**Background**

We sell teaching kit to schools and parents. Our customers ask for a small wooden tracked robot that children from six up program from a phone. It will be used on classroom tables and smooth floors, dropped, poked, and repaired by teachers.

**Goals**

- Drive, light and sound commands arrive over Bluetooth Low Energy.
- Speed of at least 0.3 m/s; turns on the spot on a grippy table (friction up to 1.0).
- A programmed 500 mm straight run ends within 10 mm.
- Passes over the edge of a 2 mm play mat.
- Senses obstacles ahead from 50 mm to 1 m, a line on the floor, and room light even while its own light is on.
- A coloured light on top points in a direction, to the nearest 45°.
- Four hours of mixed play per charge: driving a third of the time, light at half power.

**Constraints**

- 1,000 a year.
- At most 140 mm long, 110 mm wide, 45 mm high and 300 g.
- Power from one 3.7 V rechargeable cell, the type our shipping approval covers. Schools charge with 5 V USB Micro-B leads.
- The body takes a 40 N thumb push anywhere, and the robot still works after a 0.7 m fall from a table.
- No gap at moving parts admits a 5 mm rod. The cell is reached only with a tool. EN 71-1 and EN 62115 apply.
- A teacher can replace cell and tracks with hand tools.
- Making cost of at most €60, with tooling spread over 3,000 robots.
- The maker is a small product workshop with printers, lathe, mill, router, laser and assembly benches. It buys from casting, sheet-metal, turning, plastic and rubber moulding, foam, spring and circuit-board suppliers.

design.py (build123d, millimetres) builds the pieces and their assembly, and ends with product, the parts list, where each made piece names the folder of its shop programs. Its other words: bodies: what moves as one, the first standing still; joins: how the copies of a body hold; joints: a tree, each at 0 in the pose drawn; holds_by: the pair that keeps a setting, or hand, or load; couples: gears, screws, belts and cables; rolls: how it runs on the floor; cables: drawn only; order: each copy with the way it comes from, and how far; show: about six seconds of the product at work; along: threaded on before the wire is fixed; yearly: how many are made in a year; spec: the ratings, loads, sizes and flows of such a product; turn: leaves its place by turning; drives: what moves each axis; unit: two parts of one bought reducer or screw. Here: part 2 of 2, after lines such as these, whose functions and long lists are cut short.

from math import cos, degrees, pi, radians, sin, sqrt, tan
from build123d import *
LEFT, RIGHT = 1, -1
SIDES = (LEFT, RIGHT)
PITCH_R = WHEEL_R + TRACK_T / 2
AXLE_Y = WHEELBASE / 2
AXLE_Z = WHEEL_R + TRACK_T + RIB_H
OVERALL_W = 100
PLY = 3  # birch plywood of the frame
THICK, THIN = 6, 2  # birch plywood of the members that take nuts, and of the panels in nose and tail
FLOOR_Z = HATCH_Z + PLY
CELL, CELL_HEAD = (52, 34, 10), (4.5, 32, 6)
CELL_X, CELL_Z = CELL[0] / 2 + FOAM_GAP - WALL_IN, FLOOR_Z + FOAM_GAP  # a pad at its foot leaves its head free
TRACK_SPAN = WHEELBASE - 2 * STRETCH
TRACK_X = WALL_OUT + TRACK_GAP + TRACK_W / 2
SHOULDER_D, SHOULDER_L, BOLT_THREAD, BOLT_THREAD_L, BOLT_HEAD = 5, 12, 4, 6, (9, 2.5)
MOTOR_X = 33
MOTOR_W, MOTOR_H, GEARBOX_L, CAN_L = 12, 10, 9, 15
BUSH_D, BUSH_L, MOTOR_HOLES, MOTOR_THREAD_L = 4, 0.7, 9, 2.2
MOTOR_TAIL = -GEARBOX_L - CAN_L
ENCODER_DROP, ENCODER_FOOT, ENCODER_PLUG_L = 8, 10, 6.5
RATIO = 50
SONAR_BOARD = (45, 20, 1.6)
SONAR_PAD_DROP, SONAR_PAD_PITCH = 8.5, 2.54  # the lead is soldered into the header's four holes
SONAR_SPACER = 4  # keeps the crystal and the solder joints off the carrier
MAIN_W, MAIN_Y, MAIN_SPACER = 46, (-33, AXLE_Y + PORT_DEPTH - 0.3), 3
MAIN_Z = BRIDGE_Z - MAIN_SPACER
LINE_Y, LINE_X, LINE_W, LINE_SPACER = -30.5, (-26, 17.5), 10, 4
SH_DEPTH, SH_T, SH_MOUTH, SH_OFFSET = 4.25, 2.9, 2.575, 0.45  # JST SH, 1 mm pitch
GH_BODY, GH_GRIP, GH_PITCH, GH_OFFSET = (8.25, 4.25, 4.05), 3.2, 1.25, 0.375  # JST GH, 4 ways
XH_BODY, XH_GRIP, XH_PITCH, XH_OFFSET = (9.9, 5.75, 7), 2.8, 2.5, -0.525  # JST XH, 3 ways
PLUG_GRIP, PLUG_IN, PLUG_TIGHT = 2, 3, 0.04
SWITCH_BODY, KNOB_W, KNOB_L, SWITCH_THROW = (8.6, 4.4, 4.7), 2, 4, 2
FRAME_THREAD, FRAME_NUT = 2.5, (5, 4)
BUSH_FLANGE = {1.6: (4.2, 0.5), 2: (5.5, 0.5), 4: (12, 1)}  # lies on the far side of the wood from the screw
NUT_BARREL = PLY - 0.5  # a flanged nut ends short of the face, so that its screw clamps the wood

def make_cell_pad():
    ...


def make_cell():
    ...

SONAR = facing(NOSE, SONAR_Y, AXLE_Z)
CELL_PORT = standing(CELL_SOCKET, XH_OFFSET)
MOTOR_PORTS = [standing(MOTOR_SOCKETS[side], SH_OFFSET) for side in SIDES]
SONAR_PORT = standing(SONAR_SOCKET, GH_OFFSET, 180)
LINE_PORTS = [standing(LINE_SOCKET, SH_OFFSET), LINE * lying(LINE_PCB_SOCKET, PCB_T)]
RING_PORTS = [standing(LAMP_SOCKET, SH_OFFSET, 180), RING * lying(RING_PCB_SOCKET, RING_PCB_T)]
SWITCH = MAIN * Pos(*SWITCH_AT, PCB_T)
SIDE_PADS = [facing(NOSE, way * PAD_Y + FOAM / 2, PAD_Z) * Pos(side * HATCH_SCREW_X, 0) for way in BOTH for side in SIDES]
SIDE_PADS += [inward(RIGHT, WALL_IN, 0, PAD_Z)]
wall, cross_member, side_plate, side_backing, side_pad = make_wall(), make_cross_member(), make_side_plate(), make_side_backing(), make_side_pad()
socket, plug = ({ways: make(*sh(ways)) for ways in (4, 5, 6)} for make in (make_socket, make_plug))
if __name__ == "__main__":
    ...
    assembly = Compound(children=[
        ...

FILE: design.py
        *[place * plug[5] for place in RING_PORTS],  # Ring plug
        Pos(CELL_X, 0, CELL_Z) * make_cell(),  # Cell-1
        Pos(0, 0, FLOOR_Z) * make_cell_pad(),  # Cell pad-1
        *[place * side_pad for place in SIDE_PADS],  # Side pad
    ])


# ---------------------------------------------------------------- wiring

PX, NX, PY, NY, PZ, NZ = [1, 0, 0], [-1, 0, 0], [0, 1, 0], [0, -1, 0], [0, 0, 1], [0, 0, -1]
WIRE, CELL_WIRE, SENSOR_WIRES = 0.7, 1.2, ["red", "yellow", "green", "black"]
CELL_LEAD = Vector(CELL_X + (CELL[0] - CELL_HEAD[0]) / 2, CELL_HEAD[1] / 2, CELL_Z + 2)
SONAR_LEAD = (SONAR * Pos(0, -SONAR_PAD_DROP, -SONAR_BOARD[2])).position


def harness(d, colours, *stations):
    """Wires side by side. A station: the middle, the heading, and the step from wire to wire."""
    middle = (len(colours) - 1) / 2
    return [{"d": d, "finish": f"{colour} plastic",
             "through": [["body", [round(v, 2) for v in Vector(at) + Vector(step) * (k - middle)], heading] for at, heading, step in stations]}
            for k, colour in enumerate(colours)]


def plug_back(port, height=SH_DEPTH + PLUG_GRIP):
    return (port * Pos(Z=height)).position


def motor_harness(side, port):
    start = Vector(side * (MOTOR_X + MOTOR_TAIL + ENCODER_PLUG_L), AXLE_Y, AXLE_Z - ENCODER_DROP)
    return harness(WIRE, ["red", "white", "yellow", "green", "blue", "black"], (start, [side, 0, 0], (0, -side * 1.5, 0)),
                   (start + Vector(side * 6.5, -7.5, -0.5), [-side * 0.3, -1, 0], (-1.2, 0, 0)), (plug_back(port), PZ, NX))


def copies(name, *numbers):
    return [f"{name}-{n}" for n in numbers]


def pair(name, n):
    """The two copies of a piece that belong to side n."""
    return copies(name, 2 * n - 1, 2 * n)


def side_groups(n, side):
    """What is built on the bench for one side: the wall and the backing with their nuts, the motor in its holder, the idler on its bolt."""
    out, back = [side, 0, 0], [-side, 0, 0]
    return [
        {"group": f"wall {n}", "steps": [
            {"put": [f"Wall-{n}"]},
            {"put": [*pair("Bush", n), f"Idler nut-{n}"], "from": back, "travel": 10}]},
        {"group": f"motor {n}", "steps": [
            {"put": [f"Motor holder-{n}"]},
            {"put": [f"{part}-{n}" for part in ("Gearbox", "Motor", "Output shaft", "Rotor", "Encoder")], "from": back, "travel": 25},
            {"put": pair("Motor screw", n), "from": out, "travel": 15}]},
        {"group": f"idler {n}", "steps": [
            {"put": [f"Shoulder bolt-{n}"]},
            {"put": [f"Idler-{n}"], "from": back, "travel": 25},
            {"put": [f"Washer-{n}"], "from": back, "travel": 15}]},
        {"group": f"backing {n}", "steps": [
            {"put": [f"Side backing-{n}"]},
            {"put": pair("Side nut", n), "from": back, "travel": 10}]}]


def running_gear(n, side):
    """All of it but the motor's plug, which is reached through the belly, goes on, and comes off, from outside."""
    out = [side, 0, 0]
    return [
        {"put": [f"@motor {n}"], "from": out, "travel": 40},
        {"put": pair("Holder screw", n), "from": out, "travel": 15},
        {"put": [f"Motor plug-{n}"], "from": NZ, "travel": 25},
        {"put": [f"Drive sprocket-{n}"], "from": out, "travel": 20},
        {"put": [f"@idler {n}"], "from": out, "travel": 30}]


def flank(n, side):
    """The side plate is glued on its backing in place, where the bridge's tenons set it; after that the two come off as one."""
    out = [side, 0, 0]
    return [
        {"put": [f"@backing {n}"], "from": out, "travel": 15},
        {"put": pair("Side screw", n), "from": PZ, "travel": 15},
        {"put": [f"Side plate-{n}"], "from": out, "travel": 10},
        {"put": [f"Track-{n}"], "from": out, "travel": 25}]  # stretched over the side plate


QUARTER_TURN = TRACK_X * pi / 2  # each track's run, in opposite ways, for a right angle on the spot


def run(ahead, skid=0):
    return {"roll": ahead, "left drive": round(degrees((ahead - skid) / PITCH_R)), "right drive": round(degrees((ahead + skid) / PITCH_R))}


def plywood(folder, finish="birch"):
    return {"folder": folder, "material": "plywood", "finish": finish}


def unit(name, finish, material, grams):
    return {"bought": name, "finish": finish, "material": material, "grams": grams}


def threaded_bush(name, material, grams, thread, pitch, length=NUT_BARREL):
    return {**unit(name, material, material, grams),
            "threads": [{"male": False, "d": thread, "pitch": pitch, "from": [0, 0, BUSH_FLANGE[thread][1]], "to": [0, 0, -length]}]}


BOARD_TILT, BOARD_PIVOT = 25, [0, MAIN_Y[1], MAIN_Z - 10]  # the main board goes in through the belly, and swings up and aft into the port plate
GEARMOTOR = "N20 motor 6 V 1 W with 50:1 gearbox and Hall encoder"
SONAR_UNIT = "HC-SR04 ultrasonic ranging module 5 V 15 mA, without pin header"
SLIDE_SWITCH = "OS102011MA1Q slide switch 12 V 0.1 A"
LONG_NUT = {**unit("hexagon spacer nut M2.5 x 4, 5 across flats", "brass", "brass", 0.55),
            "threads": [{"male": False, "d": FRAME_THREAD, "pitch": 0.45, "from": [0, 0, 0], "to": [0, 0, FRAME_NUT[1]]}]}
NAMED_SIDES = ((1, "left"), (2, "right"))
MAIN_SOCKETS = ["Charging socket-1", "Cell socket-1", *pair("Motor socket", 1), "Sonar socket-1", "Lamp socket-1", "Line socket-1"]
BRIDGE_BUSHES = [*copies("Bush", 5, 6), *copies("Main spacer", 1, 2, 3, 4)]

product = {
    "name": "Wooden tracked coding robot",
    "yearly": 1000,
    "pieces": {
        "Shell": plywood("shell", "cherry"),
        "Stay": plywood("stay", "black paint"),
        "Tail stay": plywood("tail_stay", "black paint"),
        "Port plate": plywood("port_plate", "cherry"),
        "Light ring": {"folder": "light_ring", "material": "acrylic", "finish": "white plastic"},
        "Inlay": plywood("inlay", "cherry"),
        "Centre disc": plywood("centre_disc", "cherry"),
        "Diffuser": {"folder": "diffuser", "material": "acrylic", "finish": "white plastic"},
        "Wall": plywood("wall"),
        "Side plate": plywood("side_plate", "oak"),
        "Side backing": plywood("side_backing"),
        "Cross member": plywood("cross_member"),
        "Cell shelf": plywood("cell_shelf"),
        "Bridge": plywood("bridge", "walnut"),
        "Sonar carrier": plywood("sonar_carrier", "black paint"),
        "Hatch": plywood("hatch", "cherry"),
        "Track": {"folder": "track", "material": "silicone", "finish": "black rubber"},
        "Drive sprocket": {"folder": "drive_sprocket", "material": "ABS", "finish": "#dedad6 plastic"},
        "Idler": {"folder": "idler", "material": "ABS", "finish": "#dedad6 plastic"},
        "Motor holder": {"folder": "motor_holder", "material": "ABS", "finish": "black plastic"},
        "Main board": {"folder": "main_board", "material": "FR4", "finish": "green plastic"},
        "Ring board": {"folder": "ring_board", "material": "FR4", "finish": "white plastic"},
        "Line board": {"folder": "line_board", "material": "FR4", "finish": "green plastic"},
        "Cell pad": {"folder": "cell_pad", "material": "foam", "finish": "dark grey plastic"},
        "Side pad": {"folder": "side_pad", "material": "foam", "finish": "dark grey plastic"},
        "Light seal": {"folder": "light_seal", "material": "foam", "finish": "dark grey plastic"},
        "Light baffle": unit("black ABS spacer tube 6 x 4 x 5", "black plastic", "ABS", 0.08),
        "Gearbox": {**unit(GEARMOTOR, "brass", "brass", 6),
                    "threads": [{"male": False, "d": 1.6, "pitch": 0.35, "from": [x, 0, 0], "to": [x, 0, -MOTOR_THREAD_L]}
                                for x in (MOTOR_HOLES / 2, -MOTOR_HOLES / 2)]},
        "Motor": unit(GEARMOTOR, "zinc steel", "steel", 8),
        "Output shaft": unit(GEARMOTOR, "steel", "steel", 0.7),
        "Rotor": unit(GEARMOTOR, "blackened steel", "steel", 1.5),
        "Encoder": unit(GEARMOTOR, "green plastic", "FR4", 1.8),
        "Sonar board": unit(SONAR_UNIT, "#1f5fa8 plastic", "FR4", 4.3),
        "Sonar can": unit(SONAR_UNIT, "aluminium", "aluminium", 1.7),
        "Sonar liner": unit(SONAR_UNIT, "black plastic", "ABS", 0.2),
        "Sonar cone": unit(SONAR_UNIT, "aluminium", "aluminium", 0.2),
        "Sonar mesh": unit(SONAR_UNIT, "blackened steel", "steel", 0.03),
        "Cell": unit("lithium polymer cell 103450, 3.7 V 1800 mAh, with protection circuit and thermistor", "aluminium", "aluminium", 35),
        "Charging socket": unit("USB Micro-B receptacle 5 V 1.8 A", "steel", "stainless steel 304", 0.3),
        "Switch": unit(SLIDE_SWITCH, "steel", "steel", 0.6),
        "Switch knob": unit(SLIDE_SWITCH, "black plastic", "PA6", 0.03),
        "Cell socket": unit("JST XH header B3B-XH-A, 3 A", "white plastic", "PA6", 0.3),
        "Cell plug": unit("JST XH plug XHP-3, 3 A", "white plastic", "PA6", 0.2),
        "Motor socket": unit("JST SH header BM06B-SRSS, 1 A", "white plastic", "PA6", 0.15),
        "Motor plug": unit("JST SH plug SHR-06V, 1 A", "white plastic", "PA6", 0.1),
        "Sonar socket": unit("JST GH header BM04B-GHS, 1 A", "white plastic", "PA6", 0.15),
        "Sonar plug": unit("JST GH plug GHR-04V, 1 A", "white plastic", "PA6", 0.1),
        "Line socket": unit("JST SH header BM04B-SRSS, 1 A", "white plastic", "PA6", 0.1),
        "Lamp socket": unit("JST SH header BM05B-SRSS, 1 A", "white plastic", "PA6", 0.1),
        "Sensor socket": unit("JST SH header SM04B-SRSS, 1 A", "white plastic", "PA6", 0.1),
        "Sensor plug": unit("JST SH plug SHR-04V, 1 A", "white plastic", "PA6", 0.1),
        "Ring socket": unit("JST SH header SM05B-SRSS, 1 A", "white plastic", "PA6", 0.1),
        "Ring plug": unit("JST SH plug SHR-05V, 1 A", "white plastic", "PA6", 0.1),
        "Shoulder bolt": {**unit("low-head shoulder screw 5 x 12, M4 x 6, class 12.9, with locking patch", "blackened steel", "steel", 3.4),
                          "threads": [{"male": True, "d": BOLT_THREAD, "pitch": 0.7, "from": [0, 0, -SHOULDER_L], "to": [0, 0, -SHOULDER_L - BOLT_THREAD_L]}]},
        "Washer": unit("large washer ISO 7093 M4, 300 HV", "zinc steel", "steel", 0.8),
        # The standard screws are bought with a nylon locking patch, which their names can't say
        "Hatch screw": {"bought": "ISO10642 M2.5x12"},
        "Side screw": {"bought": "ISO10642 M2.5x12"},
        "Holder screw": {"bought": "ISO10642 M2x6"},
        "Main screw": {"bought": "ISO7045 M2x6"},
        "Line screw": {"bought": "ISO7045 M2x6"},
        "Ring screw": {"bought": "ISO7045 M2x4"},
        "Motor screw": {"bought": "ISO7045 M1.6x3"},
        "Sonar screw": {"bought": "ISO7045 M1.6x4"},
        "Hatch nut": LONG_NUT,
        "Side nut": LONG_NUT,
        "Bush": threaded_bush("flanged knurled press-in nut for wood, M2", "brass", 0.2, 2, 0.4),
        "Idler nut": threaded_bush("flanged knurled press-in nut for wood, M4", "steel", 1, BOLT_THREAD, 0.7),
        "Sonar bush": {**threaded_bush("flanged knurled press-in stand-off, M1.6 x 6, black", "steel", 0.3, 1.6, 0.35, THIN + SONAR_SPACER),
                       "finish": "blackened steel"},
        "Main spacer": threaded_bush("flanged knurled press-in stand-off, M2 x 6", "brass", 0.4, 2, 0.4, PLY + MAIN_SPACER),
        "Line spacer": threaded_bush("flanged knurled press-in stand-off, M2 x 7", "brass", 0.45, 2, 0.4, PLY + LINE_SPACER),
    },
    "bodies": {
        "body": ["Shell-1"],
        **{f"{name} sprocket": [f"Drive sprocket-{n}", f"Output shaft-{n}"] for n, name in NAMED_SIDES},
        **{f"{name} idler": [f"Idler-{n}"] for n, name in NAMED_SIDES},
        **{f"{name} rotor": [f"Rotor-{n}"] for n, name in NAMED_SIDES},
        "knob": ["Switch knob-1"],
    },
    "joins": [
        *[[f"Wall-{n}", other, "glue"] for n in (1, 2) for other in ("Shell-1", "Bridge-1", "Sonar carrier-1")],
        *[["Stay-1", other, "glue"] for other in ("Shell-1", "Sonar carrier-1")],
        *[[f"Tail stay-{n}", other, "glue"] for n in (1, 2) for other in ("Shell-1", "Port plate-1")],
        *[[f"Side backing-{n}", other, "glue"] for n in (1, 2) for other in (f"Side plate-{n}", *pair("Side nut", n))],
        *[[f"Cross member-{n}", other, "glue"] for n in (1, 2) for other in ("Cell shelf-1", *pair("Side pad", n), *copies("Hatch nut", n, n + 2))],
        *[["Diffuser-1", other, "glue"] for other in ("Shell-1", "Light ring-1", "Inlay-1", "Centre disc-1", "Light baffle-1")],
        ["Light seal-1", "Ring board-1", "glue"],
        ["Cell pad-1", "Hatch-1", "glue"],
        ["Side pad-5", "Wall-2", "glue"],
        *[[copy, f"Wall-{n}", "press"] for n in (1, 2) for copy in (*pair("Bush", n), f"Idler nut-{n}")],
        *[[copy, "Bridge-1", "press"] for copy in BRIDGE_BUSHES],
        *[[copy, "Sonar carrier-1", "press"] for copy in copies("Sonar bush", 1, 2)],
        *[[copy, "Hatch-1", "press"] for copy in copies("Line spacer", 1, 2)],
        *[[f"Drive sprocket-{n}", f"Output shaft-{n}", "press"] for n in (1, 2)],
        *[[copy, "Main board-1", "solder"] for copy in ("Switch-1", *MAIN_SOCKETS)],
        *[[f"Sonar can-{n}", "Sonar board-1", "solder"] for n in (1, 2)],
        *[[f"Sonar {part}-{n}", f"Sonar liner-{n}", "glue"] for n in (1, 2) for part in ("can", "cone", "mesh")],
        ["Sensor socket-1", "Line board-1", "solder"],
        ["Ring socket-1", "Ring board-1", "solder"],
        *[[f"{kind} plug-{n}", f"{kind} socket-{n}", "press"] for kind, n in (("Cell", 1), ("Sonar", 1), ("Motor", 1), ("Motor", 2))],
        *[[f"{kind} plug-{n}", f"{socket} socket-1", "press"]
          for kind, sockets in (("Sensor", ("Line", "Sensor")), ("Ring", ("Lamp", "Ring"))) for n, socket in enumerate(sockets, 1)],
    ],
    "joints": [
        *[{"name": f"{name} {joint}", "type": "hinge", "on": "body", "moves": f"{name} {moves}", "at": [side * x, y, AXLE_Z], "axis": PX}
          for side, name in ((LEFT, "left"), (RIGHT, "right"))
          for joint, moves, x, y in (("drive", "sprocket", MOTOR_X, AXLE_Y), ("idler", "idler", TRACK_X, -AXLE_Y),
                                     ("rotor", "rotor", MOTOR_X - GEARBOX_L, AXLE_Y))],
        {"name": "power", "type": "slide", "on": "body", "moves": "knob", "at": list(SWITCH.position), "axis": NX,
         "range": [0, SWITCH_THROW], "holds_by": ["Switch knob-1", "Switch-1"]},
    ],
    "couples": [
        *[{"follows": f"{name} idler", "drive": f"{name} drive", "between": [f"Idler-{n}", f"Drive sprocket-{n}"], "belt": f"Track-{n}"}
          for n, name in NAMED_SIDES],
        *[{"follows": f"{name} rotor", "drive": f"{name} drive", "ratio": RATIO, "between": [f"Rotor-{n}", f"Output shaft-{n}"], "unit": True}
          for n, name in NAMED_SIDES],
    ],
    "drives": [{"joint": f"{name} drive", "by": [f"Gearbox-{n}", f"Output shaft-{n}"], "rated": 0.034, "peak": 0.078, "speed": 1080}
               for n, name in NAMED_SIDES],
    "rolls": {"along": NY, "wheels": []},
    # Rails: the cell gives 3.7 V through a 3 A plug, a resettable fuse (holds 1.5 A, trips at 3 A) and a transistor that the slide switch works;
    #   USB gives the charger 5 V, 0.6 A.
    #   6 V, 0.9 A from a step-up converter: the DRV8833, which limits each motor (0.32 A stalled) to 0.43 A and brakes it by shorting it.
    #   A suppressor diode holds this rail near 8 V when the robot is pushed by hand and its motors generate.
    #   5 V, 0.21 A from a second step-up converter, through a fuse of its own (holds 0.5 A, trips at 1 A, which the plugs bear): sonar, and twelve lamps of 16 mA, 1 W in all.
    #   3.3 V, 0.6 A from a regulator: controller, radio, encoders, sensors. Two stalled motors and a white ring take 1.8 A of a spent cell.
    # Cell: three wires (plus, minus, thermistor) to BT1. Left and right motor: six wires each to J3 and J4, two from its bridge,
    #   two to a timer of the controller for the encoder, two for the encoder's supply. Sonar: four wires to J5. Lamps and light sensor: five to J6.
    #   Line sensors: four to J7. There is no stop button: the switch cuts the drives, and the driver sleeps when the radio link is lost.
    "cables": [
        *harness(CELL_WIRE, ["yellow", "black", "red"], (CELL_LEAD, PY, (1.3, 0, 0)), (CELL_LEAD + Vector(0, 9, -0.5), PY, (1.3, 0, 0)),
                 ((18, 30.5, 7.8), NX, (0, 1.3, 0)), ((7, 30, 8.5), [-1, 0, 0.3], (0.6, 1.3, 0.4)),
                 (plug_back(CELL_PORT, XH_BODY[2] + XH_GRIP), PZ, (XH_PITCH, 0, 0))),
        *[wire for side, port in zip(SIDES, MOTOR_PORTS) for wire in motor_harness(side, port)],
        # The three front leads lie in loops behind the sonar, so that their plugs reach out through the belly, and the hatch can be laid aside.
        *harness(WIRE, SENSOR_WIRES, (SONAR_LEAD, PY, (SONAR_PAD_PITCH, 0, 0)), ((-4, -42.5, 17), [-0.5, 0, 1], (1.2, 0, 0.5)),
                 ((-10, -43, 28), [-0.3, 0, 1], PX), ((-11.5, -39.8, 31.5), [-0.3, 1, 0], PX), ((-11, -36.6, 27), NZ, PX),
                 ((-7, -36.4, 17.5), [0.3, 0, -1], PX), ((-5.3, -33.2, 14.3), [0.3, 1, 0], PX),
                 (plug_back(SONAR_PORT, GH_BODY[2] + GH_GRIP), PZ, (GH_PITCH, 0, 0))),
        *harness(WIRE, SENSOR_WIRES, (plug_back(LINE_PORTS[1]), NY, NX), ((21.5, -42.5, 13), PZ, NX), ((21.5, -43, 28), PZ, NX),
                 ((21.5, -39.8, 31.5), PY, NX), ((21, -36.6, 27), NZ, NX), ((17, -36.4, 18), [-0.3, 0, -1], NX),
                 ((15.3, -33.2, 14.8), [-0.3, 1, 0], NX), (plug_back(LINE_PORTS[0]), PZ, NX)),
        *harness(WIRE, ["red", "green", "black", "orange", "blue"], (plug_back(RING_PORTS[1]), NY, PX), ((1.5, -34, 32), [0.4, -1, 0], PX),
                 ((9, -42.5, 26), [0.3, -0.2, -1], PX), ((11, -43.5, 11), NZ, PX), ((10, -40.3, 7.3), [-0.3, 1, 0], PX),
                 ((8, -37.2, 11), [-0.3, 0, 1], PX), ((6.2, -33.5, 15.3), [-0.3, 1, 0.3], PX), (plug_back(RING_PORTS[0]), PZ, PX)),
    ],
    "order": [
        *side_groups(2, RIGHT),
        *side_groups(1, LEFT),
        {"group": "cradle", "steps": [
            {"put": ["Cell shelf-1"]},
            {"put": ["Cross member-1"], "from": PY, "travel": 10},
            {"put": ["Cross member-2"], "from": NY, "travel": 10},
            {"put": copies("Hatch nut", 1, 3), "from": PY, "travel": 10},
            {"put": copies("Hatch nut", 2, 4), "from": NY, "travel": 10},
            {"put": copies("Side pad", 1, 2, 3, 4), "from": NZ, "travel": 15}]},
        {"group": "ring board", "steps": [
            {"put": ["Ring board-1"]},
            {"put": ["Ring socket-1", "Light seal-1"], "from": PZ, "travel": 10},
            {"put": ["Ring plug-2"], "from": NY, "travel": 10}]},
        {"group": "main board", "steps": [
            {"put": ["Main board-1"]},
            {"put": ["Switch-1", "Switch knob-1"], "from": NZ, "travel": 10},
            {"put": MAIN_SOCKETS, "from": NZ, "travel": 10}]},
        {"group": "bridge", "steps": [
            {"put": ["Bridge-1"]},
            {"put": BRIDGE_BUSHES, "from": PZ, "travel": 10}]},
        {"group": "sonar", "steps": [
            {"put": ["Sonar carrier-1"]},
            {"put": copies("Sonar bush", 1, 2), "from": NY, "travel": 10},
            {"put": ["Stay-1"], "from": NY, "travel": 20},
            {"put": ["Sonar board-1", *[f"Sonar {part}-{n}" for part in ("can", "liner", "cone", "mesh") for n in (1, 2)]], "from": PY, "travel": 20},
            {"put": copies("Sonar screw", 1, 2), "from": PY, "travel": 15}]},
        {"group": "tail", "steps": [
            {"put": ["Port plate-1"]},
            {"put": ["Tail stay-1"], "from": PX, "travel": 10},
            {"put": ["Tail stay-2"], "from": NX, "travel": 10}]},
        {"group": "light", "steps": [
            {"put": ["Diffuser-1"]},
            {"put": ["Light baffle-1"], "from": NZ, "travel": 10},
            {"put": ["Centre disc-1"], "from": PZ, "travel": 10},
            {"put": ["Light ring-1"], "from": PZ, "travel": 10},
            {"put": ["Inlay-1"], "from": PZ, "travel": 10}]},
        # Cans, port plate and light ring each find their window in the shell
        {"group": "skin", "steps": [
            {"put": ["Shell-1"]},
            {"put": ["@sonar"], "path": [[0, 16, 0], [70, 0, 0]]},
            {"put": ["@tail"], "path": [[0, -16, 0], [70, 0, 0]]},
            {"put": ["@light"], "from": NZ, "travel": 40}]},
        {"group": "line board", "steps": [
            {"put": ["Line board-1"]},
            {"put": ["Sensor socket-1"], "from": NZ, "travel": 10},
            {"put": ["Sensor plug-2"], "from": NY, "travel": 10}]},
        {"group": "hatch", "steps": [
            {"put": ["Hatch-1"]},
            {"put": copies("Line spacer", 1, 2), "from": NZ, "travel": 10},
            {"put": ["@line board"], "from": PZ, "travel": 15},
            {"put": copies("Line screw", 1, 2), "from": PZ, "travel": 10},
            {"put": ["Cell pad-1"], "from": PZ, "travel": 10}]},
        # The glued body. The shell is open at the belly: its lips are spread while the walls go in, and then clamped down on them.
        {"put": ["@wall 2"]},
        {"put": ["@bridge"], "from": PX, "travel": 110},
        {"put": ["@skin"], "path": [[4, 0, 0], [0, 0, 3], [90, 0, 0]]},
        {"put": ["@wall 1"], "from": PX, "travel": 60},
        # The boards go in through the belly, and their leads are plugged in while all of it is open
        {"put": ["@ring board"], "from": NZ, "travel": 40},
        {"put": copies("Ring screw", 1, 2), "from": NZ, "travel": 35},
        {"put": ["@main board"], "turn": {"at": BOARD_PIVOT, "axis": PX, "angle": BOARD_TILT},
         "from": [0, -1, -round(tan(radians(BOARD_TILT)), 2)], "travel": 80},
        {"put": copies("Main screw", 1, 2, 3, 4), "from": NZ, "travel": 35},
        {"put": ["Sonar plug-1", "Ring plug-1", "Sensor plug-1"], "from": NZ, "travel": 25},
        *running_gear(1, LEFT),
        *running_gear(2, RIGHT),
        {"put": ["Side pad-5"], "from": NZ, "travel": 20},
        {"put": ["@cradle"], "from": NZ, "travel": 30},
        *flank(1, LEFT),
        *flank(2, RIGHT),
        {"put": ["Cell-1"], "from": NZ, "travel": 20},
        {"put": ["Cell plug-1"], "from": NZ, "travel": 25},
        {"put": ["@hatch"], "from": NZ, "travel": 20},  # the line sensors' lead is plugged in at this end just before, in the open
        {"put": copies("Hatch screw", 1, 2, 3, 4), "from": NZ, "travel": 15},
    ],
    "show": [
        {"move": {"power": SWITCH_THROW}, "seconds": 0.4},
        {"light": True, "seconds": 0.6},
        {"move": run(120), "seconds": 1.6},
        {"move": run(-30), "seconds": 1.8},
        {"move": run(-30, QUARTER_TURN), "seconds": 0.8},
        {"move": run(0), "seconds": 0.8},
    ],
    "spec": {"size": [OVERALL_W, round(TRACK_SPAN + 2 * AXLE_Z, 1), 2 * AXLE_Z], "grams": 255, "volts": 3.7, "run_hours": 4},
}
